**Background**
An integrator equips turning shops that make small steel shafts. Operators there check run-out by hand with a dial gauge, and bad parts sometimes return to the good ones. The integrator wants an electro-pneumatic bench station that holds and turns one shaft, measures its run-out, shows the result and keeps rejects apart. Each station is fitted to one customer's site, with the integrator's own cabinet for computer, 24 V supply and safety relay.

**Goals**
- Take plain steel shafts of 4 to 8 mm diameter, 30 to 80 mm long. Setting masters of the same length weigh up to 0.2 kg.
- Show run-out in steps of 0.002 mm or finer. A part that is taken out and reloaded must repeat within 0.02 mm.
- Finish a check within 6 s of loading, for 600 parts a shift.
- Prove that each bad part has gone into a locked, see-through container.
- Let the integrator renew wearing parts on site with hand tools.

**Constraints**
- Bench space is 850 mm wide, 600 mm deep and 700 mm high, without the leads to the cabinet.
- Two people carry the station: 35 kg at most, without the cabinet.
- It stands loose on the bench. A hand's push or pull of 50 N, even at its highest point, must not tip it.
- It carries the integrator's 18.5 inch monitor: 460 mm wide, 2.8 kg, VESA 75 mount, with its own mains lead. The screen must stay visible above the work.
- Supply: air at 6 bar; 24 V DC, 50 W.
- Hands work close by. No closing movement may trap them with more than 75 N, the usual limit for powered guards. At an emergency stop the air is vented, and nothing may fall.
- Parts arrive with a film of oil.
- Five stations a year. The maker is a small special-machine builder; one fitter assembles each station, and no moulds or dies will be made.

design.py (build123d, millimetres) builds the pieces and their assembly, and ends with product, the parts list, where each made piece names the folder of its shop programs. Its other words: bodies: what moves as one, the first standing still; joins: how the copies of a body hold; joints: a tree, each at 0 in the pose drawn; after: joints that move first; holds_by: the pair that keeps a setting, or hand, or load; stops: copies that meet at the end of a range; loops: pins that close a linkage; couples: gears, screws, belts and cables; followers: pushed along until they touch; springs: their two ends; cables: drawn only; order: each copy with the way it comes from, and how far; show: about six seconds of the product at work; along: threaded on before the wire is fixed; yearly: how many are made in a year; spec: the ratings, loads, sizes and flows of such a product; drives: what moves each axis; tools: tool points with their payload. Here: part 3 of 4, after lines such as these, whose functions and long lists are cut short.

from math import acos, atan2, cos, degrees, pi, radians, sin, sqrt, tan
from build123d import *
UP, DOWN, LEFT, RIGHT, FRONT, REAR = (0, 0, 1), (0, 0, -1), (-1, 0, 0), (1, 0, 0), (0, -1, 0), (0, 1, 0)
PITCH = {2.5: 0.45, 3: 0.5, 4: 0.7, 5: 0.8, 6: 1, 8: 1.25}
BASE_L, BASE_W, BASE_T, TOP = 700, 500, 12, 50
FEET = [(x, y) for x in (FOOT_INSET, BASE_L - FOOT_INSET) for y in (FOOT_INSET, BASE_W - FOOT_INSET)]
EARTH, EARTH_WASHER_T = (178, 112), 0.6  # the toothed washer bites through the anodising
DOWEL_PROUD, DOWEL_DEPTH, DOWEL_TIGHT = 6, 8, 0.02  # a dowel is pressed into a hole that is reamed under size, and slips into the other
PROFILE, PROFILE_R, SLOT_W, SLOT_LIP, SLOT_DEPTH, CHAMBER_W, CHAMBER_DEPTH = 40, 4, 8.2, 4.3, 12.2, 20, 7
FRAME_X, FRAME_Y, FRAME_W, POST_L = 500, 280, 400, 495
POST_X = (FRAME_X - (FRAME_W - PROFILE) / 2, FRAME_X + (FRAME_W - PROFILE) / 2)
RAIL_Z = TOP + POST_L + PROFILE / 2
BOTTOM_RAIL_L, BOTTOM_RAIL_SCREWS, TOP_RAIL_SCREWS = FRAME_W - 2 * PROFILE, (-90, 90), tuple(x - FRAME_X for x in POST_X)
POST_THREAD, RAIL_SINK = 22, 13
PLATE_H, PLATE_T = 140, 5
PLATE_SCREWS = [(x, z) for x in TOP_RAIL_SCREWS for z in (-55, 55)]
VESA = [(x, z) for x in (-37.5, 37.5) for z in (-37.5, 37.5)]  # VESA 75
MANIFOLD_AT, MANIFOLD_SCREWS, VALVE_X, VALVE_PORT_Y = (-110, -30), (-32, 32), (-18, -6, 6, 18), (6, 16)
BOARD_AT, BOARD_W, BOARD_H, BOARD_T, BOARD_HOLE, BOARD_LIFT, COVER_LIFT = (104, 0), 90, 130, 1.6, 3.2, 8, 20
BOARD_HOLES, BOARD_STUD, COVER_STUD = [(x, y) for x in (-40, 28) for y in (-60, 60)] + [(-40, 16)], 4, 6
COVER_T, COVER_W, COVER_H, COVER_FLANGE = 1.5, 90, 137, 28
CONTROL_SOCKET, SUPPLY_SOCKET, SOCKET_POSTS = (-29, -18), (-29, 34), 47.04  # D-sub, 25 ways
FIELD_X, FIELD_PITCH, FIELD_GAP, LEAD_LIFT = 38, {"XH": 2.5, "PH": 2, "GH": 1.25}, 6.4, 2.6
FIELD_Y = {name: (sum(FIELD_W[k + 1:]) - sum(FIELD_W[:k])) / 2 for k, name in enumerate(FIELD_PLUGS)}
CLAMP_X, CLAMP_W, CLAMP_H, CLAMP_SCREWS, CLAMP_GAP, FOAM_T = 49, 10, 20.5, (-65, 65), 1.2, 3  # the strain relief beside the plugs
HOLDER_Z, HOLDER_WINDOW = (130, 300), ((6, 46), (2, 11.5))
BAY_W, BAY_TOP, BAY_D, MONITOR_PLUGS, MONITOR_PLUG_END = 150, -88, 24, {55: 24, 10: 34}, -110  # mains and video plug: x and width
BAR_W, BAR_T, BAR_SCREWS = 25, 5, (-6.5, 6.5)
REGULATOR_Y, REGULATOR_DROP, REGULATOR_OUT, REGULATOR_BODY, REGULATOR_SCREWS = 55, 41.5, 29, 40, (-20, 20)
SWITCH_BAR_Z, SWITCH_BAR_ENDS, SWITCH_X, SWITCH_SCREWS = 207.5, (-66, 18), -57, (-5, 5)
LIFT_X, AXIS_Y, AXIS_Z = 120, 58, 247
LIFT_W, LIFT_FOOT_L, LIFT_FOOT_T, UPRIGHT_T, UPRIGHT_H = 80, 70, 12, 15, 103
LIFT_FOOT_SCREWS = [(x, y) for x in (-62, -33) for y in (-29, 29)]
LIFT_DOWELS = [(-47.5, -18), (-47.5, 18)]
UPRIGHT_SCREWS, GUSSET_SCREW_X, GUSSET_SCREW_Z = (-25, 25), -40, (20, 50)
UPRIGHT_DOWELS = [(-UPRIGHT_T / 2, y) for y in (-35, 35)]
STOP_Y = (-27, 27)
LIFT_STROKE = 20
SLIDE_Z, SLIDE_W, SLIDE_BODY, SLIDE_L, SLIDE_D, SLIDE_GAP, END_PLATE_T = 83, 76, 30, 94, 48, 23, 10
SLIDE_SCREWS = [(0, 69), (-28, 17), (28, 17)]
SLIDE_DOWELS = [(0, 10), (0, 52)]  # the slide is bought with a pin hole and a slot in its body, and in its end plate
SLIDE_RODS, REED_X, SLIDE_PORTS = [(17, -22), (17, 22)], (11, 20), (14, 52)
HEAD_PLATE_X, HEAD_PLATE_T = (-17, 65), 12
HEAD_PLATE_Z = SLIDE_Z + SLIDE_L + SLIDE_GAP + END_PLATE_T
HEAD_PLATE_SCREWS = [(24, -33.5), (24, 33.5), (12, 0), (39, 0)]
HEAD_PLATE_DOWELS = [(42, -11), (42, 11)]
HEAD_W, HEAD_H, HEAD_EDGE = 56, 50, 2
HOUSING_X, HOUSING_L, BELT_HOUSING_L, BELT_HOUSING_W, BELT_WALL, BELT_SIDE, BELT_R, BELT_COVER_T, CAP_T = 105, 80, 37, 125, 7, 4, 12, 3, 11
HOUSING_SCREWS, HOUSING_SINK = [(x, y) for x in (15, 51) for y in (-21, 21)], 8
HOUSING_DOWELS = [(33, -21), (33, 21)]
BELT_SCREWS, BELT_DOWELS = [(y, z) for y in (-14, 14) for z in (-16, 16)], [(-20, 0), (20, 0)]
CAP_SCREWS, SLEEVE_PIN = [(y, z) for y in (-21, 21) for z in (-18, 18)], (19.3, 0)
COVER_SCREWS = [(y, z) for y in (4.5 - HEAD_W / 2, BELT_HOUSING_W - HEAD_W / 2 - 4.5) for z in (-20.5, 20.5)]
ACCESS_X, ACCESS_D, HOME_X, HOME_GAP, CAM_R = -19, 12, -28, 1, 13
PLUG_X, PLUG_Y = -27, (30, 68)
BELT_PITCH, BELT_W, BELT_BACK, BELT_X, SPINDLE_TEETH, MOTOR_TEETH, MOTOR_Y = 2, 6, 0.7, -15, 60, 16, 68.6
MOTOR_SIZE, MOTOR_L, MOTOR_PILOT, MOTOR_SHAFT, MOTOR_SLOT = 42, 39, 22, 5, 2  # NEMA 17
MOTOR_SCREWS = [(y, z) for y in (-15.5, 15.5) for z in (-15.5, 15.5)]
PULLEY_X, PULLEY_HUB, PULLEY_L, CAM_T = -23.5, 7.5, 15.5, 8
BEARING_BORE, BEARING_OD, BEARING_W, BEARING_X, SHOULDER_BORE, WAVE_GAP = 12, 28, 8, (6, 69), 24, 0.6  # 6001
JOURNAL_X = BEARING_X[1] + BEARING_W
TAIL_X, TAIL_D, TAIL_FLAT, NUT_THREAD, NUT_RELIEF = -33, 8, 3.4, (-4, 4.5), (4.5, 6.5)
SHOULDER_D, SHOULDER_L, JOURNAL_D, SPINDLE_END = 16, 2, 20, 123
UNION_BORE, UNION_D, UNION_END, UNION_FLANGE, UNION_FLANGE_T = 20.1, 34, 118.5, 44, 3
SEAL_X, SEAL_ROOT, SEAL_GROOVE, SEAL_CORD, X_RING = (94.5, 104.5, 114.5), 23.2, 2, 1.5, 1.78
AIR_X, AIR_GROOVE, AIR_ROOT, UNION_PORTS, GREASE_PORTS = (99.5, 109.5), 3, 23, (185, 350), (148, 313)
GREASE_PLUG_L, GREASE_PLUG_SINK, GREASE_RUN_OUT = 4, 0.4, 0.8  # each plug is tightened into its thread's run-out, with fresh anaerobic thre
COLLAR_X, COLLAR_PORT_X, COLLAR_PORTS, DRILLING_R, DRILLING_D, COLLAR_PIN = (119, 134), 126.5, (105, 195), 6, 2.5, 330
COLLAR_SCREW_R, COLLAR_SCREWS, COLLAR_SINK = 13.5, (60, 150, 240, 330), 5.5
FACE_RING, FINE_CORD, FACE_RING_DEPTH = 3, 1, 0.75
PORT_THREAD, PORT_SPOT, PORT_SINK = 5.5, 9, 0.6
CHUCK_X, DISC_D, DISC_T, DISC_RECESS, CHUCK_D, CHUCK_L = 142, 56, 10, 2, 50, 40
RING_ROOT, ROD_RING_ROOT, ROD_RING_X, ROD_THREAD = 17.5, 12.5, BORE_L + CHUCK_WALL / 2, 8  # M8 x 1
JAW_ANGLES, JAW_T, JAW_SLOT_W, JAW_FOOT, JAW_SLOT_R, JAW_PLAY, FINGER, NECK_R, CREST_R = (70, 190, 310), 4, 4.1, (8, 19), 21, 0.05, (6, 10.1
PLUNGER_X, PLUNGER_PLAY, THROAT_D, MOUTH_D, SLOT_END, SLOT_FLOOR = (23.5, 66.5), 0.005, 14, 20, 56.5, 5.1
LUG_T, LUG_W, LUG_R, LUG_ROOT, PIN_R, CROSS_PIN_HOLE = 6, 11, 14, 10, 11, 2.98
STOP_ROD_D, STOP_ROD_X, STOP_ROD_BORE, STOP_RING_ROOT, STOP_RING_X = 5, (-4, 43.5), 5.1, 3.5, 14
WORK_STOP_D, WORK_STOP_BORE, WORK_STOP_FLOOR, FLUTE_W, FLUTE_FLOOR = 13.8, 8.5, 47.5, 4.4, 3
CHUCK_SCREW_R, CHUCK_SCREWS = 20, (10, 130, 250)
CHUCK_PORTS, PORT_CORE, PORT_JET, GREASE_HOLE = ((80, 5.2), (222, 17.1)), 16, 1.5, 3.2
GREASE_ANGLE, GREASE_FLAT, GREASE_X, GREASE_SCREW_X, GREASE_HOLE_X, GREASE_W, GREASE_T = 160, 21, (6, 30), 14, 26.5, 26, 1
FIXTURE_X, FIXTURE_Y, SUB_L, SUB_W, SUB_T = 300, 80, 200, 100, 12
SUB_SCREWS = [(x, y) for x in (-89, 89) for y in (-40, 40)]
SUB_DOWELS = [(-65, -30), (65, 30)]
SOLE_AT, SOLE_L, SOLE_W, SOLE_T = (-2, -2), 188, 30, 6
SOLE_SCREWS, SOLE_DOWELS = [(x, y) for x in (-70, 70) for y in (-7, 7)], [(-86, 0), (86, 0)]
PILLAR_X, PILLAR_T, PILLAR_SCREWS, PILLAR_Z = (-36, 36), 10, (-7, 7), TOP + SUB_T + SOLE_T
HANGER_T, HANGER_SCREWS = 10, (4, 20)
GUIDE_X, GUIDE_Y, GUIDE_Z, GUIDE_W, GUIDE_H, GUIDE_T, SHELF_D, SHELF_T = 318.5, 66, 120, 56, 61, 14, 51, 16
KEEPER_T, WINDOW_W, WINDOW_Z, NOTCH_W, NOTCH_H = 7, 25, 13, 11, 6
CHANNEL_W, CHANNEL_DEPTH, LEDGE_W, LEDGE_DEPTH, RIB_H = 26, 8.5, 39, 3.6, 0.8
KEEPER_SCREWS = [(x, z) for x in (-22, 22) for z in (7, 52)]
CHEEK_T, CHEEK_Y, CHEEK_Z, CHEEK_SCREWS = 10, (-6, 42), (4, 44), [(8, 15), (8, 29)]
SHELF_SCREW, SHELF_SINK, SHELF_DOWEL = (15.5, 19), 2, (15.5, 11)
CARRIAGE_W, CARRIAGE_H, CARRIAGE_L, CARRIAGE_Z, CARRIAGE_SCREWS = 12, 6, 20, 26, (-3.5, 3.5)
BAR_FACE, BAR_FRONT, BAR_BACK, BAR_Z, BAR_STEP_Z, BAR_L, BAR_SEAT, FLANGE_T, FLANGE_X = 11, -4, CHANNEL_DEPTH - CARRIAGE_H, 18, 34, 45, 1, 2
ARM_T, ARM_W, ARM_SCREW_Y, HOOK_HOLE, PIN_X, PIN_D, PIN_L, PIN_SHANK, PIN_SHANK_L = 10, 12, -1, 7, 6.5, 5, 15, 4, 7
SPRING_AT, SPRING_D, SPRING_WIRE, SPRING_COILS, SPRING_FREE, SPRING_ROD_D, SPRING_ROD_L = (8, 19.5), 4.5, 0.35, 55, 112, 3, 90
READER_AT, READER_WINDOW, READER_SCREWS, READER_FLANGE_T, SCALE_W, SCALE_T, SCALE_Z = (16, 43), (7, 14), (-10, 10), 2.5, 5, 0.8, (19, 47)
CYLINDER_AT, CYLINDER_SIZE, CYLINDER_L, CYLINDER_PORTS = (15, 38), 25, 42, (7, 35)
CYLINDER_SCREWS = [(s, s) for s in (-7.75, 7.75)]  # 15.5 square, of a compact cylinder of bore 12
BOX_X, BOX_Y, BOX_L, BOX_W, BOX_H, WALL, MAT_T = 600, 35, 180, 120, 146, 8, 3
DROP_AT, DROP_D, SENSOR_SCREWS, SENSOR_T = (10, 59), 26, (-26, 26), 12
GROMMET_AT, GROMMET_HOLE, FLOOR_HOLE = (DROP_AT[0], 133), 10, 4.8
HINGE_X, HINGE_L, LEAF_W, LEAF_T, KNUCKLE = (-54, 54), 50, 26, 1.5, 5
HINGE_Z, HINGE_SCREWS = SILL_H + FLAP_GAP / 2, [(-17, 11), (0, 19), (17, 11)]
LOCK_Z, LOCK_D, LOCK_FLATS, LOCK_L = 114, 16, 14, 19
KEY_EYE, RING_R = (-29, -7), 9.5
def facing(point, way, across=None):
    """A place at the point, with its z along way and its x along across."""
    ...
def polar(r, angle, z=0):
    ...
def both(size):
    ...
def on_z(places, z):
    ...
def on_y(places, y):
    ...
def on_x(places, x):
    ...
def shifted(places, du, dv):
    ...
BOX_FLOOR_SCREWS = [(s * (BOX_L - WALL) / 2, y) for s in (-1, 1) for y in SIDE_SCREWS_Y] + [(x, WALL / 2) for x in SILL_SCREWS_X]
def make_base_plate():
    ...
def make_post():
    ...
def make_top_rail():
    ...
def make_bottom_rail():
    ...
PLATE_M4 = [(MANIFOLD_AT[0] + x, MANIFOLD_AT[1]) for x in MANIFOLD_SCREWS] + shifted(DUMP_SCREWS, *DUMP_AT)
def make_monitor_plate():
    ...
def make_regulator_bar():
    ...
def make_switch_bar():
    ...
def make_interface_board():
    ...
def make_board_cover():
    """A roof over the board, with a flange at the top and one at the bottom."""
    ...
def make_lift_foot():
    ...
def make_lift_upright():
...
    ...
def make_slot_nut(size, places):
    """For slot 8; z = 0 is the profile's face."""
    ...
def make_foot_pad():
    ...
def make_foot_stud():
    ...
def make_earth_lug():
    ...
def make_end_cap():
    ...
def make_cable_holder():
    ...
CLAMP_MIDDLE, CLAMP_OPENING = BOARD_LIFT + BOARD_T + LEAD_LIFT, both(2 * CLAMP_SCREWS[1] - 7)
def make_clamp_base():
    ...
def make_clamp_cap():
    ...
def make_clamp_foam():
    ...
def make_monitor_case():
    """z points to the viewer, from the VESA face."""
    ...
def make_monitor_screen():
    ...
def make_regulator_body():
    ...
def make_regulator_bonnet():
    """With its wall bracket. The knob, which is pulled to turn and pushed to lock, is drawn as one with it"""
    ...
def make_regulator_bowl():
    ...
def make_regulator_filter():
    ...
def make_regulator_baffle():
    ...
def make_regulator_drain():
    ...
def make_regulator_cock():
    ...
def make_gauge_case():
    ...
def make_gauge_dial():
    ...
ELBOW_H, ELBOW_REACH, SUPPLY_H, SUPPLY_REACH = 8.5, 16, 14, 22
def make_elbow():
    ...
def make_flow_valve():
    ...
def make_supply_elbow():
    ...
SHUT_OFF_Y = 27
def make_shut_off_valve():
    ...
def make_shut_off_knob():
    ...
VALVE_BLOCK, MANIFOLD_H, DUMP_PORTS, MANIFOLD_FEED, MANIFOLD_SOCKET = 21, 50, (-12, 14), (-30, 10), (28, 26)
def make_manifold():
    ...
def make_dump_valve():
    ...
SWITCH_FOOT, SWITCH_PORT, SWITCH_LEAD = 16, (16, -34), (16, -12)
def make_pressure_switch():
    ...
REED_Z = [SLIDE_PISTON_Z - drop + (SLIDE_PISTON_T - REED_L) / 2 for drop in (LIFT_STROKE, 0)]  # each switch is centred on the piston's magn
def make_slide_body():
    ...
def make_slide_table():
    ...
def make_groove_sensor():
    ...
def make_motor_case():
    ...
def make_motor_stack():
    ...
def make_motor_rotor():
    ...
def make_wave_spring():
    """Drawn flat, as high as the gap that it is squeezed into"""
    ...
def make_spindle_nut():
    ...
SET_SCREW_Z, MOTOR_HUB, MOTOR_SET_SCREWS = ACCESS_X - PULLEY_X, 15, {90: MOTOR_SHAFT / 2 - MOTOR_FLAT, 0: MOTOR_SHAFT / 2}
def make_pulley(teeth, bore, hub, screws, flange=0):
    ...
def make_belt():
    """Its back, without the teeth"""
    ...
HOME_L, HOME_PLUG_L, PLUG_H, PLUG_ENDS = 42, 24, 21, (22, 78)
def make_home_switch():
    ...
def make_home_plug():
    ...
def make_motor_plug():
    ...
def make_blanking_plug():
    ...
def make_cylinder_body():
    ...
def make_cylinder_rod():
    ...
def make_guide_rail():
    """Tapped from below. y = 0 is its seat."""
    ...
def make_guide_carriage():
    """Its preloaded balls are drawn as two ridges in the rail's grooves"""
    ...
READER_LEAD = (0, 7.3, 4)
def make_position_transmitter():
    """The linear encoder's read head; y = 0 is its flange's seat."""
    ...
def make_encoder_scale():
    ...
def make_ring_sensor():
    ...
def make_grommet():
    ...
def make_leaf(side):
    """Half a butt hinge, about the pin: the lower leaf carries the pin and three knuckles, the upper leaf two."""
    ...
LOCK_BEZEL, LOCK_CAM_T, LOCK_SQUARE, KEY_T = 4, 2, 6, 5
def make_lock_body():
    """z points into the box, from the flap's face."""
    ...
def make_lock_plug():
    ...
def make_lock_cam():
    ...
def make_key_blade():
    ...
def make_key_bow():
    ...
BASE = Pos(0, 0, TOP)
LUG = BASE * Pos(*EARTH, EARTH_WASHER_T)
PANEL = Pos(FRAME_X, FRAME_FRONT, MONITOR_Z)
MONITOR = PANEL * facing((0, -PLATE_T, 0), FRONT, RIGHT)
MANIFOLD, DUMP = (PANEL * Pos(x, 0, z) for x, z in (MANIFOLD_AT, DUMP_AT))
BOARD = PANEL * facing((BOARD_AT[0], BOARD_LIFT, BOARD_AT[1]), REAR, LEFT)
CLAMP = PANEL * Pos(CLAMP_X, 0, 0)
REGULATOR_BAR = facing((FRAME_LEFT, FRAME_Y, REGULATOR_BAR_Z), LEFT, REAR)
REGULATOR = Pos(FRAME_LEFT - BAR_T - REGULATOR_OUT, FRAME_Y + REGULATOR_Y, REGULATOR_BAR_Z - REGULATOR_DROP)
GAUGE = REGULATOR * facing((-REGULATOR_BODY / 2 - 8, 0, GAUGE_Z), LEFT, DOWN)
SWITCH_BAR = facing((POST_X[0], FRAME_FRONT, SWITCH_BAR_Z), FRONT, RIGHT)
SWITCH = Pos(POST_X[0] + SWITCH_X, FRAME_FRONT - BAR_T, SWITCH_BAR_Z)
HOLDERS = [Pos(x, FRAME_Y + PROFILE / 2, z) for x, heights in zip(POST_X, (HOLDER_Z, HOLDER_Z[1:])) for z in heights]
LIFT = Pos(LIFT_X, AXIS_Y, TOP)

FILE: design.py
UPRIGHT = LIFT * Pos(0, 0, LIFT_FOOT_T)
SLIDE = Pos(LIFT_X, AXIS_Y, SLIDE_Z)
HEAD_PLATE = Pos(LIFT_X, AXIS_Y, HEAD_PLATE_Z)
HEAD = Pos(HOUSING_X, AXIS_Y, AXIS_Z)
SPINDLE = HEAD * facing((0, 0, 0), RIGHT, REAR)
MOTOR = HEAD * facing((0, MOTOR_Y, 0), LEFT, FRONT)
HOME = HEAD * Pos(HOME_X, 0, -CAM_R - HOME_GAP)
PLUG = HEAD * Pos(PLUG_X, 0, -HEAD_H / 2)
CHUCK = SPINDLE * Pos(0, 0, CHUCK_X)
FIXTURE = Pos(FIXTURE_X, FIXTURE_Y, TOP)
SOLE = Pos(SOLE_X, SOLE_Y, TOP + SUB_T)
GUIDE = Pos(GUIDE_X, GUIDE_Y, GUIDE_Z)
CYLINDER = [GUIDE * Pos(x, y, SHELF_T) for x, y in CYLINDERS]
TRACKS = [GUIDE * Pos(s * PIN_X, CHANNEL_DEPTH, 0) for s in (-1, 1)]
ARMS = GUIDE * Pos(0, 0, BAR_Z + BAR_L)
BOX = Pos(BOX_X, BOX_Y, TOP)
LID = BOX * Pos(0, 0, BOX_H)
HINGES = [BOX * Pos(x, -KNUCKLE / 2, HINGE_Z) for x in HINGE_X]
LOCK = BOX * facing((0, 0, LOCK_Z), REAR, LEFT)
KEY_RING = LOCK * Pos(0, KEY_EYE[1] - RING_R - 1.1, KEY_EYE[0])
SPARE_KEY = KEY_RING * Pos(0, -RING_R - 1.1, 0) * Rot(100, 0, 0) * Pos(0, -KEY_EYE[1], -KEY_EYE[0])


def radial(frame, r, angle, z, aim):
    """A fitting's place on a round piece; aim turns its outlet from +z toward the rising angle."""
    return frame * Rot(0, 0, angle) * facing((r - PORT_SINK, 0, z), RIGHT, (0, sin(radians(aim)), cos(radians(aim))))


UNION_ELBOWS = [radial(SPINDLE, UNION_D / 2, angle, x, aim) for angle, x, aim in zip(UNION_PORTS, AIR_X, (85, -90))]
COLLAR_ELBOWS = [radial(SPINDLE, UNION_D / 2, angle, COLLAR_PORT_X, 90) for angle in COLLAR_PORTS]
CHUCK_ELBOWS = [radial(CHUCK, CHUCK_D / 2, angle, x, aim) for (angle, x), aim in zip(CHUCK_PORTS, (30, -160))]
LIFT_VALVES = [SLIDE * facing((SLIDE_BODY / 2, SLIDE_W / 2, z), REAR, LEFT) for z in SLIDE_PORTS]
PIN_VALVES = [frame * facing((0, CYLINDER_SIZE / 2, z), REAR, (sin(radians(30)), 0, -cos(radians(30)))) for frame in CYLINDER for z in CYLINDER_PORTS]
SUPPLY_ELBOW = REGULATOR * facing((0, -REGULATOR_BODY / 2, 0), FRONT, (0.2, 0, -1))
SHUT_OFF = REGULATOR * Pos(0, REGULATOR_BODY / 2, 0)
REEDS = [SLIDE * Pos(x, 2.4 - SLIDE_W / 2, z) for x, z in zip(REED_X, REED_Z)]
TRANSMITTERS = [GUIDE * Pos(x, GUIDE_T, z) for x, z in READERS]
GREASE_PLUGS = [SPINDLE * facing(polar(UNION_D / 2 - GREASE_PLUG_SINK, angle, x), polar(1, angle)) for angle, x in zip(GREASE_PORTS, AIR_X)]
JAWS = [CHUCK * Rot(0, 0, angle) * facing((0, 0, 0), FRONT, UP) * Rot(180, 0, 0) for angle in JAW_ANGLES]
STOP_Z = HEAD_PLATE_Z - LIFT_STROKE - TOP - LIFT_FOOT_T - 4


def spot(frame, *point):
    return [round(v, 3) for v in (frame * Pos(*point)).position]


def along(frame, way=UP):
    return [round(v, 5) for v in (frame * Pos(*way)).position - frame.position]


def fitted(part, frame, way, points, across=None):
    """Copies of a part at points of a frame, each with its z along way."""
    return [frame * facing(p, way, across) * part for p in points]


if __name__ == "__main__":
    cap, button, flush = make_cap_screw, make_button_screw, make_countersunk_screw
    post, cheek, jaw, fitting, sensor = make_post(), make_cheek(), make_jaw(), make_elbow(), make_groove_sensor()
    slot_nut, double_nut = make_slot_nut(6, (0,)), make_slot_nut(5, BAR_SCREWS)
    assembly = Compound(children=[
        BASE * make_base_plate(),  # Base plate-1
        *fitted(make_foot_pad(), Pos(), UP, on_z(FEET, 0)),  # Foot pad
        *fitted(make_foot_stud(), Pos(), UP, on_z(FEET, 0)),  # Foot stud
        *fitted(make_nut(8, 13, 6.8), BASE, DOWN, on_z(FEET, -BASE_T)),  # Foot nut
        *fitted(make_dowel(6, 16), BASE, DOWN, on_z(shifted(LIFT_DOWELS, LIFT_X, AXIS_Y) + shifted(SUB_DOWELS, FIXTURE_X, FIXTURE_Y), DOWEL_PROUD)),  # Base dowel
        BASE * Pos(*EARTH) * make_ring(5.3, 10, EARTH_WASHER_T),  # Earth washer-1
        LUG * make_earth_lug(),  # Earth lug-1
        LUG * Pos(0, 0, 1) * cap(5, 10),  # Earth screw-1
        *fitted(post, BASE, UP, [(x, FRAME_Y, POST_L / 2) for x in POST_X]),  # Post
        *fitted(cap(8, 30), BASE, DOWN, [(x, FRAME_Y, -BASE_T) for x in POST_X]),  # Post screw
        facing((FRAME_X, FRAME_Y, TOP + PROFILE / 2), RIGHT, REAR) * make_bottom_rail(),  # Bottom rail-1
        *fitted(cap(8, 35), BASE, UP, [(FRAME_X + x, FRAME_Y, PROFILE - RAIL_SINK) for x in BOTTOM_RAIL_SCREWS]),  # Bottom rail screw
        facing((FRAME_X, FRAME_Y, RAIL_Z), RIGHT, REAR) * make_top_rail(),  # Top rail-1
        *fitted(cap(8, 45), Pos(), UP, [(x, FRAME_Y, RAIL_Z + PROFILE / 2 - RAIL_SINK) for x in POST_X]),  # Top rail screw
        *[facing((FRAME_X + s * FRAME_W / 2, FRAME_Y, RAIL_Z), (s, 0, 0), REAR) * make_end_cap() for s in (-1, 1)],  # End cap
        PANEL * facing((0, 0, 0), FRONT, RIGHT) * make_monitor_plate(),  # Monitor plate-1
        *fitted(slot_nut, PANEL, FRONT, on_y(PLATE_SCREWS, 0), RIGHT),  # Slot nut
        *[frame * facing((0, 0, 0), REAR, LEFT) * slot_nut for frame in HOLDERS],  # Slot nut
        *fitted(button(6, 16), PANEL, FRONT, on_y(PLATE_SCREWS, -PLATE_T)),  # Slot screw
        *[frame * facing((0, PLATE_T, 0), REAR) * button(6, 16) for frame in HOLDERS],  # Slot screw
        *[frame * make_cable_holder() for frame in HOLDERS],  # Cable holder
        MONITOR * make_monitor_case(),  # Monitor case-1
        MONITOR * make_monitor_screen(),  # Monitor screen-1
        *fitted(cap(4, 12), PANEL, REAR, on_y(VESA, 0)),  # Monitor screw
        MANIFOLD * make_manifold(),  # Valve manifold-1
        DUMP * make_dump_valve(),  # Dump valve-1
        *fitted(cap(4, 25), PANEL, REAR, on_y(PLATE_M4, VALVE_BLOCK)),  # Valve screw
        *fitted(make_standoff(BOARD_LIFT, BOARD_STUD), BOARD, UP, on_z(BOARD_HOLES, -BOARD_LIFT)),  # Board standoff
        BOARD * make_interface_board(),  # Interface board-1
        *fitted(make_standoff(COVER_LIFT, COVER_STUD), BOARD, UP, on_z(BOARD_HOLES, BOARD_T)),  # Cover standoff
        BOARD * Pos(0, 0, BOARD_T + COVER_LIFT) * make_board_cover(),  # Board cover-1
        *fitted(button(3, 6), BOARD, UP, on_z(BOARD_HOLES, BOARD_T + COVER_LIFT + COVER_T)),  # Board cover screw
        CLAMP * make_clamp_base(),  # Clamp base-1
        CLAMP * make_clamp_cap(),  # Clamp cap-1
        *[CLAMP * Pos(0, CLAMP_MIDDLE + y, 0) * make_clamp_foam() for y in both(FOAM_T + CLAMP_GAP)],  # Clamp foam
        *fitted(cap(3, 25), CLAMP, REAR, [(0, CLAMP_H, z) for z in CLAMP_SCREWS]),  # Clamp screw
        REGULATOR_BAR * make_regulator_bar(),  # Regulator bar-1
        SWITCH_BAR * make_switch_bar(),  # Switch bar-1
        *[frame * double_nut for frame in (REGULATOR_BAR, SWITCH_BAR)],  # Double slot nut
        *[frame * Pos(0, y, BAR_T) * cap(5, 16) for frame in (REGULATOR_BAR, SWITCH_BAR) for y in BAR_SCREWS],  # Bar screw
        REGULATOR * make_regulator_body(),  # Regulator body-1
        REGULATOR * make_regulator_bonnet(),  # Regulator bonnet-1
        REGULATOR * make_regulator_bowl(),  # Regulator bowl-1
        REGULATOR * make_regulator_filter(),  # Regulator filter-1
        REGULATOR * make_regulator_baffle(),  # Regulator baffle-1
        REGULATOR * make_regulator_drain(),  # Regulator drain-1
        REGULATOR * make_regulator_cock(),  # Regulator cock-1
        GAUGE * make_gauge_case(),  # Gauge case-1
        GAUGE * make_gauge_dial(),  # Gauge dial-1
        *fitted(make_ring(5.3, 10, 1), REGULATOR, LEFT, [(REGULATOR_OUT - 2, y, REGULATOR_DROP) for y in REGULATOR_SCREWS]),  # Regulator washer
        *fitted(cap(5, 8), REGULATOR, LEFT, [(REGULATOR_OUT - 3, y, REGULATOR_DROP) for y in REGULATOR_SCREWS]),  # Regulator screw
        SUPPLY_ELBOW * make_supply_elbow(),  # Supply elbow-1
        SHUT_OFF * make_shut_off_valve(),  # Shut off valve-1
        SHUT_OFF * make_shut_off_knob(),  # Shut off knob-1
        SWITCH * make_pressure_switch(),  # Pressure switch-1
        *fitted(cap(3, 20), SWITCH, FRONT, [(0, -SWITCH_FOOT, z) for z in SWITCH_SCREWS]),  # Switch screw

        LIFT * make_lift_foot(),  # Lift foot-1
        UPRIGHT * make_lift_upright(),  # Lift upright-1
        *fitted(make_dowel(4, 16), UPRIGHT, DOWN, on_z(UPRIGHT_DOWELS, DOWEL_PROUD)),  # Lift dowel
        *fitted(make_dowel(4, 16), SLIDE, LEFT, on_x(SLIDE_DOWELS, DOWEL_PROUD)),  # Lift dowel
        UPRIGHT * Pos(-UPRIGHT_T, 0, 0) * make_gusset(),  # Gusset-1
        *fitted(cap(6, 20), LIFT, DOWN, [(-UPRIGHT_T / 2, y, 6.5) for y in UPRIGHT_SCREWS]),  # Upright screw
        *fitted(cap(5, 16), LIFT, DOWN, [(GUSSET_SCREW_X, 0, 5.5)]),  # Gusset foot screw
        *fitted(cap(5, 20), UPRIGHT, RIGHT, [(-5.5, 0, z) for z in GUSSET_SCREW_Z]),  # Gusset screw
        *fitted(cap(6, 16), LIFT, UP, on_z(LIFT_FOOT_SCREWS, LIFT_FOOT_T - 6.5)),  # Base screw
        *fitted(make_hexagon_bolt(6, 30, 10, 4), UPRIGHT, UP, [(-UPRIGHT_T / 2, y, STOP_Z) for y in STOP_Y]),  # Stop bolt
        *fitted(make_nut(6, 10, 5.2), UPRIGHT, UP, [(-UPRIGHT_T / 2, y, UPRIGHT_H) for y in STOP_Y]),  # Stop nut
        SLIDE * make_slide_body(),  # Slide body-1
        SLIDE * make_slide_table(),  # Slide table-1
        *[frame * sensor for frame in REEDS],  # Reed switch
        *fitted(cap(5, 20), SLIDE, LEFT, on_x(SLIDE_SCREWS, 5.5 - UPRIGHT_T)),  # Slide screw
        *[frame * make_flow_valve() for frame in LIFT_VALVES + PIN_VALVES],  # Flow valve
        HEAD_PLATE * make_head_plate(),  # Head plate-1
        *fitted(cap(5, 16), HEAD_PLATE, UP, on_z(HEAD_PLATE_SCREWS, HEAD_PLATE_T - 5.5)),  # Head plate screw
        *fitted(make_dowel(4, 16), HEAD_PLATE, UP, on_z(HEAD_PLATE_DOWELS, -8)),  # Head dowel
        *fitted(make_dowel(4, 16), HEAD, DOWN, on_z(HOUSING_DOWELS, DOWEL_PROUD - HEAD_H / 2)),  # Head dowel

        HEAD * make_spindle_housing(),  # Spindle housing-1
        *fitted(cap(4, 50), HEAD, UP, on_z(HOUSING_SCREWS, HEAD_H / 2 - HOUSING_SINK)),  # Housing screw
        HEAD * make_belt_housing(),  # Belt housing-1
        *fitted(make_dowel(3, 10), HEAD, RIGHT, on_x(BELT_DOWELS, -5)),  # Belt housing dowel
        *fitted(cap(4, 10), HEAD, LEFT, on_x(BELT_SCREWS, 4 - BELT_WALL)),  # Belt housing screw
        HEAD * Pos(-BELT_HOUSING_L, 0, 0) * make_belt_cover(),  # Belt cover-1
        *fitted(flush(3, 10), HEAD, LEFT, on_x(COVER_SCREWS, -BELT_HOUSING_L - BELT_COVER_T)),  # Belt cover screw
        *fitted(make_blanking_plug(), HEAD, UP, [(ACCESS_X, y, HEAD_H / 2) for y in (0, MOTOR_Y)]),  # Blanking plug
        HEAD * Pos(HOUSING_L, 0, 0) * make_bearing_cap(),  # Bearing cap-1
        *fitted(cap(4, 16), HEAD, RIGHT, on_x(CAP_SCREWS, HOUSING_L + CAP_T - 4.5)),  # Cap screw
        SPINDLE * make_union_sleeve(),  # Union sleeve-1
        SPINDLE * Pos(*SLEEVE_PIN, HOUSING_L - 5.5) * make_dowel(3, 8),  # Sleeve pin-1
        *fitted(make_ring(18.5, BEARING_OD, BEARING_W), SPINDLE, UP, [(0, 0, x) for x in BEARING_X]),  # Bearing outer ring

        *fitted(make_ring(BEARING_BORE, 17.1, BEARING_W), SPINDLE, UP, [(0, 0, x) for x in BEARING_X]),  # Bearing inner ring
        SPINDLE * Pos(0, 0, JOURNAL_X) * make_wave_spring(),  # Wave spring-1
        SPINDLE * make_spindle(),  # Spindle-1
        SPINDLE * Pos(0, 0, BEARING_X[0] + BEARING_W) * make_spacer(),  # Spacer-1
        SPINDLE * Pos(0, 0, BEARING_X[0]) * make_spindle_nut(),  # Spindle nut-1
        *fitted(make_x_ring(), SPINDLE, UP, [(0, 0, x) for x in SEAL_X]),  # Union seal
        *[frame * make_set_screw(3, GREASE_PLUG_L) for frame in GREASE_PLUGS],  # Grease plug
        SPINDLE * make_collar(),  # Collar-1
        SPINDLE * Pos(*polar(DRILLING_R, COLLAR_PIN, SPINDLE_END - 5.2)) * make_dowel(3, 8),  # Collar pin-1
        *fitted(make_o_ring(FACE_RING, FINE_CORD), SPINDLE, UP, [polar(DRILLING_R, a, SPINDLE_END - FACE_RING_DEPTH / 2) for a in COLLAR_PORTS]),  # Collar seal
        SPINDLE * Pos(0, 0, COLLAR_X[1] - COLLAR_SINK) * cap(5, 16),  # Collar screw-1
        SPINDLE * Pos(0, 0, PULLEY_X) * make_pulley(SPINDLE_TEETH, TAIL_D, 20, (90,)),  # Spindle pulley-1
        SPINDLE * facing((0, TAIL_FLAT + 6, ACCESS_X), REAR) * make_set_screw(4, 6),  # Spindle pulley screw-1
        SPINDLE * Pos(0, 0, HOME_X - CAM_T / 2) * make_home_cam(),  # Home cam-1
        SPINDLE * facing((0, -TAIL_FLAT - 8, HOME_X), FRONT) * make_set_screw(4, 8),  # Home cam screw-1
        SPINDLE * Pos(0, 0, BELT_X) * make_belt(),  # Belt-1
        MOTOR * make_motor_case(),  # Motor case-1
        MOTOR * make_motor_stack(),  # Motor stack-1
        MOTOR * make_motor_rotor(),  # Motor rotor-1
        *fitted(make_ring(3.2, 7, 0.5), MOTOR, UP, on_z(MOTOR_SCREWS, BELT_WALL)),  # Motor washer
        *fitted(cap(3, 12), MOTOR, UP, on_z(MOTOR_SCREWS, BELT_WALL + 0.5)),  # Motor screw
        SPINDLE * Pos(MOTOR_Y, 0, PULLEY_X) * make_pulley(MOTOR_TEETH, MOTOR_SHAFT, MOTOR_HUB, MOTOR_SET_SCREWS, 13),  # Motor pulley-1
        *[SPINDLE * Pos(MOTOR_Y, 0, 0) * facing(polar(tip + 5, angle, ACCESS_X), polar(1, angle)) * make_set_screw(4, 5) for angle, tip in MOTOR_SET_SCREWS.items()],  # Motor pulley screw
        HOME * make_home_switch(),  # Home switch-1
        HOME * make_home_plug(),  # Home plug-1
        HEAD * facing((HOME_X, 0, -HEAD_H / 2), DOWN) * make_nut(8, 13, 4),  # Home switch nut-1
        PLUG * make_motor_plug(),  # Motor plug-1
        *fitted(cap(3, 25), PLUG, DOWN, [(0, y, -PLUG_H) for y in PLUG_Y]),  # Motor plug screw
        *[frame * fitting for frame in UNION_ELBOWS + COLLAR_ELBOWS + CHUCK_ELBOWS],  # Elbow

        CHUCK * make_chuck_disc(),  # Chuck disc-1
        *fitted(cap(3, 10), CHUCK, UP, [polar(COLLAR_SCREW_R, a, -DISC_SINK - 0.5) for a in COLLAR_SCREWS]),  # Disc screw
        CHUCK * make_chuck_body(),  # Chuck body-1
        CHUCK * make_piston(),  # Piston-1
        *fitted(make_o_ring(RING_ROOT, SEAL_CORD), CHUCK, UP, [(0, 0, x) for x in (DISC_RING_X, PISTON_RING_X)]),  # Chuck seal
        CHUCK * Pos(0, 0, ROD_RING_X) * make_o_ring(ROD_RING_ROOT - 2 * SEAL_CORD, SEAL_CORD),  # Rod seal-1
        CHUCK * Rot(0, 0, JAW_ANGLES[0]) * make_plunger(),  # Plunger-1
        CHUCK * make_stop_rod(),  # Stop rod-1
        CHUCK * Pos(0, 0, STOP_RING_X) * make_o_ring(STOP_RING_ROOT, FINE_CORD),  # Stop rod seal-1
        CHUCK * Rot(0, 0, JAW_ANGLES[0]) * make_work_stop(),  # Work stop-1
        CHUCK * Pos(0, 0, WORK_STOP_FLOOR) * cap(2.5, 10),  # Work stop screw-1
        *[frame * jaw for frame in JAWS],  # Jaw
        *[frame * Pos(CROSS_PIN_X, PIN_R, -5) * make_dowel(3, 10) for frame in JAWS],  # Cross pin
        CHUCK * make_nose(),  # Nose-1
        *fitted(cap(4, 50), CHUCK, UP, [polar(CHUCK_SCREW_R, a, CHUCK_L) for a in CHUCK_SCREWS]),  # Chuck screw
        CHUCK * facing(polar(GREASE_FLAT, GREASE_ANGLE, GREASE_SCREW_X), polar(1, GREASE_ANGLE), UP) * make_grease_cover(),  # Grease cover-1
        CHUCK * facing(polar(GREASE_FLAT + GREASE_T, GREASE_ANGLE, GREASE_SCREW_X), polar(1, GREASE_ANGLE)) * button(3, 6),  # Grease cover screw-1

        FIXTURE * make_sub_plate(),  # Sub-plate-1
        *fitted(cap(6, 16), FIXTURE, UP, on_z(SUB_SCREWS, SUB_T - 6.5)),  # Base screw
        SOLE * make_sole(),  # Sole-1
        *fitted(cap(5, 16), SOLE, UP, on_z(SOLE_SCREWS, SOLE_T)),  # Sole screw
        *fitted(make_dowel(5, 16), SOLE, DOWN, on_z(SOLE_DOWELS, SOLE_T - 1)),  # Sole dowel
        SOLE * Pos(PILLAR_X[0], 0, SOLE_T) * make_tall_pillar(),  # Tall pillar-1
        SOLE * Pos(PILLAR_X[1], 0, SOLE_T) * make_short_pillar(),  # Short pillar-1
        *fitted(flush(5, 16), SOLE, DOWN, [(x, y, 0) for x in PILLAR_X for y in PILLAR_SCREWS]),  # Pillar screw
        Pos(HANGER_X, SOLE_Y, HANGER_Z) * make_hanger(),  # Hanger-1
        *fitted(cap(4, 16), Pos(HANGER_X - PILLAR_T, SOLE_Y, HANGER_Z), LEFT, [(0, y, HANGER_T / 2) for y in PILLAR_SCREWS]),  # Hanger screw
        *fitted(cap(4, 16), GUIDE, UP, [(-(GUIDE_W + CHEEK_T) / 2, y, CHEEK_Z[1] + HANGER_T) for y in HANGER_SCREWS]),  # Hanger screw
        GUIDE * make_guide_block(),  # Guide block-1
        GUIDE * Pos(*SHELF_DOWEL, -DOWEL_PROUD) * make_dowel(4, 12),  # Guide dowel-1
        GUIDE * Pos(*SHELF_SCREW, SHELF_T - SHELF_SINK) * cap(4, 20),  # Guide screw-1
        *[GUIDE * Pos(s * (GUIDE_W + CHEEK_T) / 2, 0, 0) * cheek for s in (-1, 1)],  # Cheek
        *[screw for s in (-1, 1) for screw in fitted(cap(4, 16), GUIDE, (s, 0, 0), on_x(CHEEK_SCREWS, s * (GUIDE_W / 2 + CHEEK_T)))],  # Cheek screw
        GUIDE * make_keeper(),  # Keeper-1
        *fitted(cap(3, 8), GUIDE, FRONT, on_y(KEEPER_SCREWS, 3.5 - KEEPER_T)),  # Keeper screw
        *[frame * make_guide_rail() for frame in TRACKS],  # Guide rail
        *[frame * make_guide_carriage() for frame in TRACKS],  # Guide carriage
        *fitted(cap(2.5, 8), GUIDE, REAR, on_y(TRACK_HOLES, GUIDE_T)),  # Guide rail screw
        GUIDE * make_left_slide_bar(),  # Left slide bar-1
        GUIDE * make_slide_bar(),  # Slide bar-1
        *fitted(cap(2.5, 4), GUIDE, FRONT, [(s * PIN_X, BAR_BACK - FLANGE_T, CARRIAGE_Z + dz) for s in (-1, 1) for dz in CARRIAGE_SCREWS]),  # Carriage screw
        *[GUIDE * Pos(x, BAR_BACK, 0) * make_encoder_scale() for x, z in READERS],  # Encoder scale
        ARMS * make_left_arm(),  # Left arm-1
        ARMS * make_right_arm(),  # Right arm-1
        *fitted(cap(3, 12), ARMS, UP, [(s * PIN_X, ARM_SCREW_Y, ARM_T - 3.5) for s in (-1, 1)]),  # Arm screw
        *fitted(make_dowel(SPRING_ROD_D, SPRING_ROD_L), ARMS, DOWN, on_z(SPRINGS, ARM_T - 2)),  # Spring rod
        *fitted(make_pin_spring(), GUIDE, UP, on_z(SPRINGS, SHELF_T)),  # Pin spring
        *fitted(make_gauge_pin(), ARMS, UP, [(s * PIN_X, AXIS_Y - GUIDE_Y, ARM_T) for s in (-1, 1)]),  # Gauge pin
        *[frame * make_cylinder_body() for frame in CYLINDER],  # Cylinder body
        *[frame * make_cylinder_rod() for frame in CYLINDER],  # Cylinder rod
        *[frame * make_position_transmitter() for frame in TRANSMITTERS],  # Position transmitter
        *fitted(cap(2.5, 6), GUIDE, REAR, on_y(READER_HOLES, GUIDE_T + READER_FLANGE_T)),  # Transmitter screw
        *[screw for frame in CYLINDER for screw in fitted(cap(3, 45), frame, UP, on_z(CYLINDER_SCREWS, CYLINDER_L - 3.5))],  # Cylinder screw
        *fitted(make_flange_nut(), ARMS, UP, on_z(CYLINDERS, ARM_T)),  # Rod nut

        *fitted(make_box_side(), BOX, UP, [(s * (BOX_L - WALL) / 2, 0, 0) for s in (-1, 1)], RIGHT),  # Box side
        BOX * Pos(0, BOX_W - WALL, 0) * make_box_back(),  # Box back-1
        *fitted(make_grommet(), BOX, REAR, on_y([GROMMET_AT], BOX_W - WALL)),  # Grommet
        BOX * make_box_sill(),  # Box sill-1
        BOX * make_box_flap(),  # Box flap-1
        LID * make_box_lid(),  # Box lid-1
        LID * Pos(0, 0, WALL) * make_mat(),  # Mat-1
        LID * Pos(0, STRIKE_Y, 0) * make_strike(),  # Strike-1
        *[screw for s in (-1, 1) for screw in fitted(button(4, 16, True), BOX, (s, 0, 0), on_x(SIDE_HOLES, s * BOX_L / 2))],  # Wall screw
        *fitted(cap(3, 16), LID, UP, on_z(LID_SCREWS, WALL - 3.5)),  # Lid screw
        *fitted(cap(4, 25), BOX, DOWN, on_z(BOX_FLOOR_SCREWS, -BASE_T)),  # Box screw
        LID * Pos(*DROP_AT) * make_ring_sensor(),  # Ring sensor-1
        *fitted(cap(4, 20), LID, DOWN, on_z(SENSOR_PLACES, -SENSOR_T)),  # Ring sensor screw
        *[frame * make_leaf(-1) for frame in HINGES],  # Lower leaf
        *[frame * make_leaf(1) for frame in HINGES],  # Upper leaf
        *fitted(button(3, 8, True), BOX, FRONT, on_y(leaf_screws(-1) + leaf_screws(1), -LEAF_T)),  # Hinge screw
        LOCK * make_lock_body(),  # Lock body-1
        LOCK * make_lock_plug(),  # Lock plug-1
        LOCK * Pos(0, 0, WALL) * make_nut(LOCK_D, 20, 3),  # Lock nut-1
        LOCK * make_lock_cam(),  # Lock cam-1
        LOCK * Pos(0, 0, LOCK_L + 0.1 + LOCK_CAM_T) * make_ring(3.2, 9, 0.8),  # Lock washer-1
        LOCK * Pos(0, 0, LOCK_L + 0.9 + LOCK_CAM_T) * button(3, 6),  # Lock screw-1
        *[frame * make_key_blade() for frame in (LOCK, SPARE_KEY)],  # Key blade
        *[frame * make_key_bow() for frame in (LOCK, SPARE_KEY)],  # Key bow
        KEY_RING * make_o_ring(2 * RING_R - 1.2, 1.2),  # Key ring-1
    ])


# ---------------------------------------------------------------- tubes and leads

def stop(body, point, way):
    return [body, [round(v, 1) for v in Vector(point)], [round(v, 3) for v in Vector(way).normalized()]]


def bent(corners, radius):
    """A fixed run: straight from corner to corner, with round bends."""
    p = [Vector(c) for c in corners]
    stops = [stop("base", p[0], p[1] - p[0])]
    for a, b, c in zip(p, p[1:], p[2:]):
        into, out = (b - a).normalized(), (c - b).normalized()
        reach = min(radius * tan(radians(into.get_angle(out)) / 2), (b - a).length * 0.48, (c - b).length * 0.48)
        stops += [stop("base", b - into * reach, into), stop("base", b + out * reach, out)] if reach > 0.5 else []
    return stops + [stop("base", p[-1], p[-1] - p[-2])]


def looped(before, body, points, after):
    """A free loop through the points, between two runs."""
    p = [Vector(c) for c in (before[-1][1], *points, after[0][1])]
    return before + [stop(body, b, (b - a).normalized() + (c - b).normalized()) for a, b, c in zip(p, p[1:], p[2:])] + after


def backward(stops):
    return [[body, point, [-v for v in way]] for body, point, way in reversed(stops)]


def leaving(body, frame, point, way, straight=3):
    """Where a tube or lead comes out of its fitting or plug."""
    start, way = Vector(spot(frame, *point)), Vector(along(frame, way))
    return [stop(body, start, way), stop(body, start + way * straight, way)]


def outlet(body, frame):
    return leaving(body, frame, (ELBOW_REACH - 3, 0, ELBOW_H), RIGHT)


def cable(d, finish, through):
    return {"d": d, "finish": finish, "through": through}


BLUE, BLACK_SHEATH, GREY_SHEATH, TUBE, TUBE_BEND, LEAD_BEND = "#1f86d6 plastic", "black rubber", "light grey plastic", 4, 15, 12
TUBE_Y, LEAD_Y, TRUNK_TOP, TRUNK_END, ON_PLATE = 304.3, 309.2, HOLDER_Z[1] + 10, HOLDER_Z[0] - 10, TOP + 2.2
MANIFOLD_PORTS = [MANIFOLD_FEED] + [(x, y) for x in VALVE_X for y in VALVE_PORT_Y]


def tube_run(lane, *corners):
    """From a port of the manifold down behind the left post."""
    x, y, z = spot(MANIFOLD, *MANIFOLD_PORTS[lane], -MANIFOLD_H / 2 - 4)
    lane_x = POST_X[0] + 9.3 + 4.2 * lane
    return bent([(x, y, z), (x, y, z - 14), (360 + 6 * lane, TUBE_Y, 362), (lane_x, TUBE_Y, TRUNK_TOP + 6), (lane_x, TUBE_Y, corners[0]), *[(lane_x if c[0] is None else c[0], *c[1:]) for c in corners[1:]]], TUBE_BEND)


def from_board(plug, dz=0):
    x, y, z = spot(BOARD, FIELD_X + 3, FIELD_Y[plug] + dz, BOARD_T + LEAD_LIFT)
    return [(x, y, z), (x - 28, y, z), (x - 52, LEAD_Y, z)]


def lead_run(plug, lane, *corners, dz=0):
    """From a plug of the board, under the valves and down behind the left post."""
    start, lane_x, drop_x, level = from_board(plug, dz), POST_X[0] + 9 + 3.5 * lane, 462 + 3.6 * lane, 362 - 3.6 * lane
    return bent([*start, (drop_x, LEAD_Y, start[-1][2]), (drop_x, LEAD_Y, level), (lane_x, LEAD_Y, level), (lane_x, LEAD_Y, corners[0]), *[(lane_x if c[0] is None else c[0], *c[1:]) for c in corners[1:]]], LEAD_BEND)


def floor_run(plug, lane, *corners, dz=0):
    """On along the base plate, to behind the lift."""
    return lead_run(plug, lane, TRUNK_END, (None, LEAD_Y + 4 * lane, ON_PLATE), (286 - 2 * lane, LEAD_Y + 4 * lane, ON_PLATE), (180 - 3 * lane, 170 + 3.5 * lane, ON_PLATE), *corners, dz=dz)


def turning(*places):
    return [spot(SPINDLE, *polar(r, angle, x)) for x, angle, r in places]


def pin_tube(lane, valve):
    x, y, z = spot(valve, ELBOW_REACH + 22, 0, ELBOW_H)
    return tube_run(lane, 104, (None, 235, 104), (x, y + 40, z), (x, y, z), spot(valve, ELBOW_REACH - 3, 0, ELBOW_H))


def to_cabinet(lane, d, level, *corners):
    """Down behind the right post from this level, and along the bench."""
    x, y = POST_X[1] + 11 + 9 * lane, FRAME_Y + PROFILE / 2 + 7
    return cable(d, BLACK_SHEATH, bent([*corners, (x, y, level), (x, y, HOLDER_Z[1] - 30), (x + 16, y, HOLDER_Z[0]), (x + 16, y, d / 2), (x + 66, y + 55, d / 2)], 3 * d))


def monitor_lead(lane, plug_x):
    x, y, z = spot(MONITOR, plug_x, MONITOR_PLUG_END, BAY_D / 2)
    return to_cabinet(lane, 6, z - 26 + 9 * lane, (x, y, z), (x, y, z - 26), (POST_X[1] - 60 - 20 * lane, 307 + 9 * lane, z - 26 + 9 * lane))


def board_lead(lane, d, socket_at, height):
    x, y, z = spot(BOARD, *socket_at, BOARD_T + height)
    return to_cabinet(lane, d, z - 90, (x, y, z), (x, y + 75, z), (POST_X[1] + 11 + 9 * lane, y + 75, z - 30))


def reed_lead(plug, lane, reed):
    x, y, z = spot(reed, 0, 0, 0)
    return floor_run(plug, lane, (x, 128, ON_PLATE), (x, y + 30, ON_PLATE), (x, y, TOP + 14), (x, y, z))


def transmitter_lead(plug, lane, sensor, side):
    """Beside the arm and over the cylinder."""
    x, y, z = spot(sensor, *READER_LEAD)
    out, level = x + side * 9, z + 24 + 2 * side
    return lead_run(plug, lane, 97, (None, 245, 97), (345 + 4 * lane, 205, 100), (x + 62, y + 85, level), (out, y + 38, level), (out, y, level), (x, y, z + 5), (x, y, z))


# Air, 6 bar: supply elbow, filter regulator, hand valve, dump valve, manifold. The pressure switch hangs on the manifold's feed.
#   Valve 1 lifts the head at 2 bar (125 N) and lowers it at 0.5 bar: 24 N and the head's 35 N of weight with a master stay under 75 N. Each side has a locked regulator and a gauge, and the
#   lowering side a relief valve as well. Only the lifting side has a piloted check valve: when the station is vented the head doesn't fall, doesn't press, and can be lifted by hand.
#   The check valve lies between valve 1 and the regulators, so that the lowering side pilots it with the full 6 bar.
#   Valve 2 works the chuck through the rotary union. It opens the jaws at 6 bar and closes them at 2.5 bar: the greased cone presses each jaw on the work with 20 N.
#   Its two coils, never on together, leave it where it is at a stop. The closing line's piloted check valve then keeps the jaws shut, until its release button is pressed.
#   The check valve lies between valve 2 and the regulator, so that the opening side pilots it with the full 6 bar.
#   The last plate under it throttles both exhausts and holds the piston to 20 mm/s, so that the jaws don't dent the work.
#   Valves 3 and 4 release the pins and draw them back; only the springs press them. The gauge pin reads the work and the reference pin the nose, and the run-out is their difference.
#   That difference is zeroed over one turn on a ground bar in the chuck.
# 24 V 1 A logic rail, from the cabinet's supply through the board's fuse F1: reed switches, home switch, ring sensor and pressure switch, each on its own plug and on to the
#   cabinet's inputs through the 25-way socket, and U2, which raises the three encoders' signals to 24 V. Q6 to Q8 bring the cabinet's 24 V step, direction and enable down to 5 V.
# 24 V 2 A drive rail, from the cabinet's safety relay through F2: the stepper driver A1 (1.2 A a phase, the red and the cream pair) and the valve
#   drivers Q1 to Q5 and Q9 (four valves of 1 W, valve 2 with two coils, and the dump valve of 2 W). The stop button at the cabinet opens this rail: the motor stops and the station is vented.
# 5 V 0.2 A, from U1: the stepper driver's logic, the motor's encoder (the two thin grey pairs) and the pins' two linear encoders.
# The base plate has its own earth wire to the cabinet. The monitor's mains and video leads, the 25-core control lead and the four-core supply lead run there behind the right post
# A lead with all its cores is drawn as one cable, and ends at the board's socket without its plug. The control plug's hood grips its lead, and is screwed to the socket
CABLES = [
    cable(6, "white plastic", looped(leaving("base", SHUT_OFF, (0, SHUT_OFF_Y + 13, 0), REAR), "base", [(270, 420, 494), (290, 426, 516)],
                                     bent([(315, 405, 520), (378, 345, 513), spot(DUMP, DUMP_PORTS[0], VALVE_BLOCK + 4, 0)], 30))),
    cable(6, "white plastic", looped(leaving("base", DUMP, (DUMP_PORTS[1], VALVE_BLOCK + 4, 0), REAR), "base", [(399, 306, 506), (383, 311, 497), (366, 290, 497)],
                                     backward(leaving("base", MANIFOLD, (*MANIFOLD_FEED, MANIFOLD_H / 2 + 4), UP)))),
    cable(TUBE, BLACK_SHEATH, tube_run(0, 160, (279, TUBE_Y + 3, 160), (279, spot(SWITCH, *SWITCH_PORT, 0)[1], 160), spot(SWITCH, *SWITCH_PORT, -20))),
    cable(TUBE, BLUE, looped(tube_run(1, 146, (280, TUBE_Y, 146), (245, 275, 148)), "base",
                             [(172, 215, 176), (112, 180, 217), (72, 167, 236), (48, 161, 232), (33, 155, 217), (24, 148, 197), (23, 140, 172), (31, 130, 149), (46, 121, 127), (66, 113, 109), (90, 107, 99)],
                             backward(outlet("base", LIFT_VALVES[0])))),
    cable(TUBE, BLUE, looped(tube_run(2, 140, (280, TUBE_Y, 140), (245, 275, 142)), "base",
                             [(172, 215, 169), (112, 180, 208), (72, 167, 226), (50, 159, 219), (39, 151, 202), (33, 143, 181), (33, 135, 160), (42, 126, 141), (58, 118, 131), (78, 111, 126), (98, 106, 130)],
                             backward(outlet("base", LIFT_VALVES[1])))),
    cable(TUBE, BLUE, looped(looped(tube_run(3, 105, (280, TUBE_Y, 105), (215, 262, 112)), "base", [(135, 195, 146), (98, 150, 162), (102, 122, 161), (125, 109, 154)], [stop("base", (165, 110, 150), RIGHT)]),
                             "head", [(196, 98, 156), (204, 64, 177), (205, 41, 204)], backward(outlet("head", UNION_ELBOWS[0])))),
    cable(TUBE, BLUE, looped(looped(tube_run(4, 99, (280, TUBE_Y, 99), (215, 262, 106)), "base", [(135, 195, 138), (98, 152, 152), (102, 123, 151), (125, 114, 147)], [stop("base", (165, 118, 152), RIGHT)]),
                             "head", [(192, 114, 165), (209, 92, 184), (215, 77, 208)], backward(outlet("head", UNION_ELBOWS[1])))),
    *[cable(TUBE, BLACK_SHEATH, pin_tube(lane, valve)) for lane, valve in enumerate(PIN_VALVES, 5)],
    cable(TUBE, BLUE, looped(outlet("spindle", COLLAR_ELBOWS[1]), "spindle", turning((130, 240, 36), (140, 243, 42), (151, 230, 43), (159, 208, 43), (164, 185, 42), (168, 160, 41), (171, 135, 39), (169, 110, 36)),
                             backward(outlet("spindle", CHUCK_ELBOWS[0])))),
    cable(TUBE, BLUE, looped(outlet("spindle", COLLAR_ELBOWS[0]), "spindle", turning((126.5, 155, 35), (127, 177, 36), (131, 198, 35.5)), backward(outlet("spindle", CHUCK_ELBOWS[1])))),

    cable(3, GREY_SHEATH, bent([*from_board("dump valve")[:2], (500, 272, spot(DUMP, 0, 0, 0)[2]), spot(DUMP, 48, 12, 0)], LEAD_BEND)),
    cable(3.3, GREY_SHEATH, bent([*from_board("manifold")[:2], (470, 286, 490), (450, 286, spot(MANIFOLD, 0, 0, 24)[2]), spot(MANIFOLD, MANIFOLD_SOCKET[0] + 6, MANIFOLD_SOCKET[1], 24)], LEAD_BEND)),
    cable(3, BLACK_SHEATH, lead_run("pressure", 0, 168, (286, LEAD_Y, 168), (286, 280, 168), (279, spot(SWITCH, *SWITCH_LEAD, 0)[1], 168), spot(SWITCH, *SWITCH_LEAD, -21))),
    cable(2.4, GREY_SHEATH, reed_lead("lift up", 1, REEDS[1])),
    cable(2.4, GREY_SHEATH, reed_lead("lift down", 2, REEDS[0])),
    cable(2.4, "#e3d3a4 plastic", looped(floor_run("motor", 3, (135, 142, ON_PLATE), dz=2), "base", [(98, 112, 72), (79, 101, 85), (64, 96, 103), (58, 94, 132), (57, 92, 160), (62, 92, 182)],
                                         backward(leaving("head", PLUG, (-2, 40, -PLUG_H), (-0.4, 0, -1))))),
    cable(3, "#d9705c plastic", looped(floor_run("motor", 4, (132, 147, ON_PLATE), dz=-2), "base", [(98, 118, 73), (80, 107, 86), (65, 102, 101), (55, 100, 129), (52, 99, 157), (59, 100, 182)],
                                       backward(leaving("head", PLUG, (-2, 48, -PLUG_H), (-0.4, 0, -1))))),
    cable(1.6, GREY_SHEATH, looped(floor_run("encoder", 4.75, (128, 151, ON_PLATE), dz=2), "base",
                                   [(100, 130, 52), (73, 123, 52), (52, 139, 52), (42, 155, 55), (39, 164, 68), (46, 156, 92), (51, 144, 122), (51, 137, 152), (54, 130, 176)],
                                   backward(leaving("head", PLUG, (-6, 66, -PLUG_H), (-0.7, 0.2, -0.7))))),
    cable(1.6, GREY_SHEATH, looped(floor_run("encoder", 5.25, (126, 156, ON_PLATE), dz=-2), "base",
                                   [(104, 140, 52), (86, 138, 52), (64, 165, 52), (40, 189, 53), (24, 205, 66), (15, 204, 88), (18, 193, 114), (28, 172, 138), (40, 152, 162), (54, 136, 183)],
                                   backward(leaving("head", PLUG, (-6, 69, -PLUG_H), (-0.7, 0.3, -0.6))))),
    cable(4, BLACK_SHEATH, looped(floor_run("home", 6.15, (135, 172, ON_PLATE + 3)), "base",
                                  [(85, 175, 61), (42, 184, 62), (7, 172, 60), (-12, 145, 56), (-13, 113, 54), (0, 89, 53), (24, 80, 58), (54, 80, 70), (78, 84, 84), (95, 93, 98),
                                   (98, 113, 104), (86, 137, 99), (60, 162, 88), (27, 169, 80), (-3, 157, 72), (-18, 135, 66), (-18, 106, 60), (-2, 84, 59), (26, 78, 65), (56, 78, 79), (80, 79, 94), (96, 88, 106),
                                   (99, 110, 112), (87, 138, 105), (57, 168, 93), (22, 174, 83), (-10, 161, 73), (-26, 138, 65), (-24, 103, 59), (-5, 78, 59), (24, 71, 66), (50, 70, 81), (71, 72, 99), (78, 69, 124)],
                                  backward(leaving("head", HOME, (0, 0, -HOME_L - HOME_PLUG_L), DOWN)))),
    cable(2.4, BLACK_SHEATH, transmitter_lead("reference", 7.3, TRANSMITTERS[0], -1)),
    cable(2.4, BLACK_SHEATH, transmitter_lead("gauge", 8.3, TRANSMITTERS[1], 1)),
    cable(3.6, BLACK_SHEATH, looped(lead_run("reject", 9.5, 108, (385, LEAD_Y, 100), (420, FRAME_Y, 98), (450, FRAME_Y, 87), (545, FRAME_Y, 87)), "base",
                                    [(578, 277, 102), (612, 256, 112), (655, 240, 108), (684, 215, 82), (668, 178, 62), (632, 172, 53), (603, 198, 52.5), (611, 238, 52.5), (648, 251, 52.5), (680, 226, 53),
                                     (672, 186, 54), (636, 176, 57), (607, 199, 57), (614, 236, 57), (648, 247, 57), (675, 224, 58), (667, 189, 66), (636, 172, 62), (602, 198, 62), (610, 236, 66), (632, 240, 90),
                                     (622, 215, 126), (616, 204, 160), (611, 180, 179)],
                                    backward(leaving("base", LID, (DROP_AT[0], DROP_AT[1] + 30, -SENSOR_T / 2), REAR, 1) + leaving("base", BOX, (GROMMET_AT[0], BOX_W - WALL - 2, GROMMET_AT[1]), REAR, WALL + 6)))),
    *[monitor_lead(lane, x) for lane, x in enumerate(MONITOR_PLUGS)], board_lead(2, 8, CONTROL_SOCKET, 6), board_lead(3, 7, SUPPLY_SOCKET, 12),
    cable(3, "#3c434c plastic", looped(leaving("base", LUG, (-15, 0, 2.2), LEFT), "base", [(135, 110, 58), (98, 106, 62), (70, 90, 64.5), (44, 76, 64.5), (28, 72, 59), (8, 68, 56)], [stop("base", (-22, 72, 40), (-1, 0, -0.9))])),
    cable(4, BLACK_SHEATH, looped(leaving("head", MOTOR, (0, -MOTOR_SIZE / 2, -MOTOR_L + 5), FRONT), "head", [(126, MOTOR_Y + AXIS_Y - 6, 209)],
                                  backward(leaving("head", PLUG, (9, 58, -12), RIGHT)))),
]

# ---------------------------------------------------------------- the product

def made(name, material, finish, **more):
    return {name: {"folder": name.lower().replace(" ", "_").replace("-", "_"), "material": material, "finish": finish, **more}}


def unit(bought, **pieces):
    """The pieces of one bought unit: name = (finish, material, grams, threads...)."""
    return {name.replace("_", " "): {"bought": bought, "finish": finish, "material": material, "grams": grams, **({"threads": list(threads)} if threads else {})}
            for name, (finish, material, grams, *threads) in pieces.items()}


def thread(d, start, way, length, male=False, pitch=None):
    return {"male": male, "d": d, "pitch": pitch or PITCH[d], "from": list(start), "to": list(Vector(start) + Vector(way) * length)}


def copies(name, *numbers):
    """copies("Pin", 3) is Pin-1 to Pin-3; copies("Pin", 4, 6) is Pin-4 to Pin-6."""
    return [f"{name}-{k}" for k in range(numbers[0] if len(numbers) > 1 else 1, numbers[-1] + 1)]


def one(*names):
    return [f"{name}-1" for name in names]


def put(names, way=None, travel=0, **more):
    return {"put": [names] if isinstance(names, str) else names, **({"from": list(way), "travel": travel} if way else {}), **more}


def group(name, *steps):
    return {"group": name, "steps": list(steps)}


ALU, SHEET, EXTRUDED, STEEL, C45, TOOL, STAINLESS = "aluminium 6061-T6", "aluminium 5052-H32", "aluminium 6063-T6", "mild steel S235", "steel C45", "tool steel O1", "stainless steel 303"
BLACK, WHITE, ZINC, BLACKENED = "black plastic", "white plastic", "zinc steel", "blackened steel"
M5_STUD = thread(5, (0, 0, 0), DOWN, 3.5, True)

PIECES = {
    **made("Base plate", ALU, "aluminium", threads=[thread(8, p, DOWN, BASE_T) for p in on_z(FEET, 0)]), **made("Post", EXTRUDED, "aluminium"), **made("Top rail", EXTRUDED, "aluminium"), **made("Bottom rail", EXTRUDED, "aluminium"),
    **made("Monitor plate", SHEET, "aluminium"), **made("Regulator bar", STEEL, BLACKENED), **made("Switch bar", STEEL, BLACKENED),
    **made("Interface board", "FR4", "green plastic"), **made("Board cover", SHEET, "aluminium"),
    **made("Lift foot", ALU, "aluminium"), **made("Lift upright", ALU, "aluminium"), **made("Gusset", ALU, "aluminium"), **made("Head plate", STEEL, ZINC),
    **made("Spindle housing", ALU, "aluminium"), **made("Belt housing", ALU, "aluminium", threads=[thread(8, (HOME_X, 0, -HEAD_H / 2), UP, BELT_SIDE, pitch=1)]),
    **made("Belt cover", SHEET, "aluminium"), **made("Bearing cap", ALU, "aluminium"), **made("Union sleeve", ALU, "aluminium"),

    **made("Spindle", STAINLESS, "stainless steel"), **made("Collar", ALU, "aluminium"), **made("Spacer", STAINLESS, "stainless steel"), **made("Home cam", STEEL, BLACKENED),
    **made("Chuck disc", ALU, "aluminium"), **made("Chuck body", ALU, "aluminium"), **made("Stop rod", STAINLESS, "stainless steel"), **made("Work stop", STAINLESS, "stainless steel"),
    **made("Piston", STAINLESS, "stainless steel", threads=[thread(ROD_THREAD, (0, 0, HUB_END), DOWN, LUG_T - ROD_RELIEF[2], True, 1)]),
    **made("Plunger", "case-hardening steel 16MnCr5", "steel", threads=[thread(ROD_THREAD, (0, 0, PLUNGER_X[0]), UP, LUG_T, pitch=1)]),
    **made("Jaw", TOOL, "steel"), **made("Nose", C45, BLACKENED), **made("Grease cover", SHEET, "#5e5238 paint"),
    **made("Sub-plate", STEEL, ZINC), **made("Sole", STEEL, ZINC), **made("Tall pillar", STEEL, ZINC), **made("Short pillar", STEEL, ZINC), **made("Hanger", STEEL, ZINC),
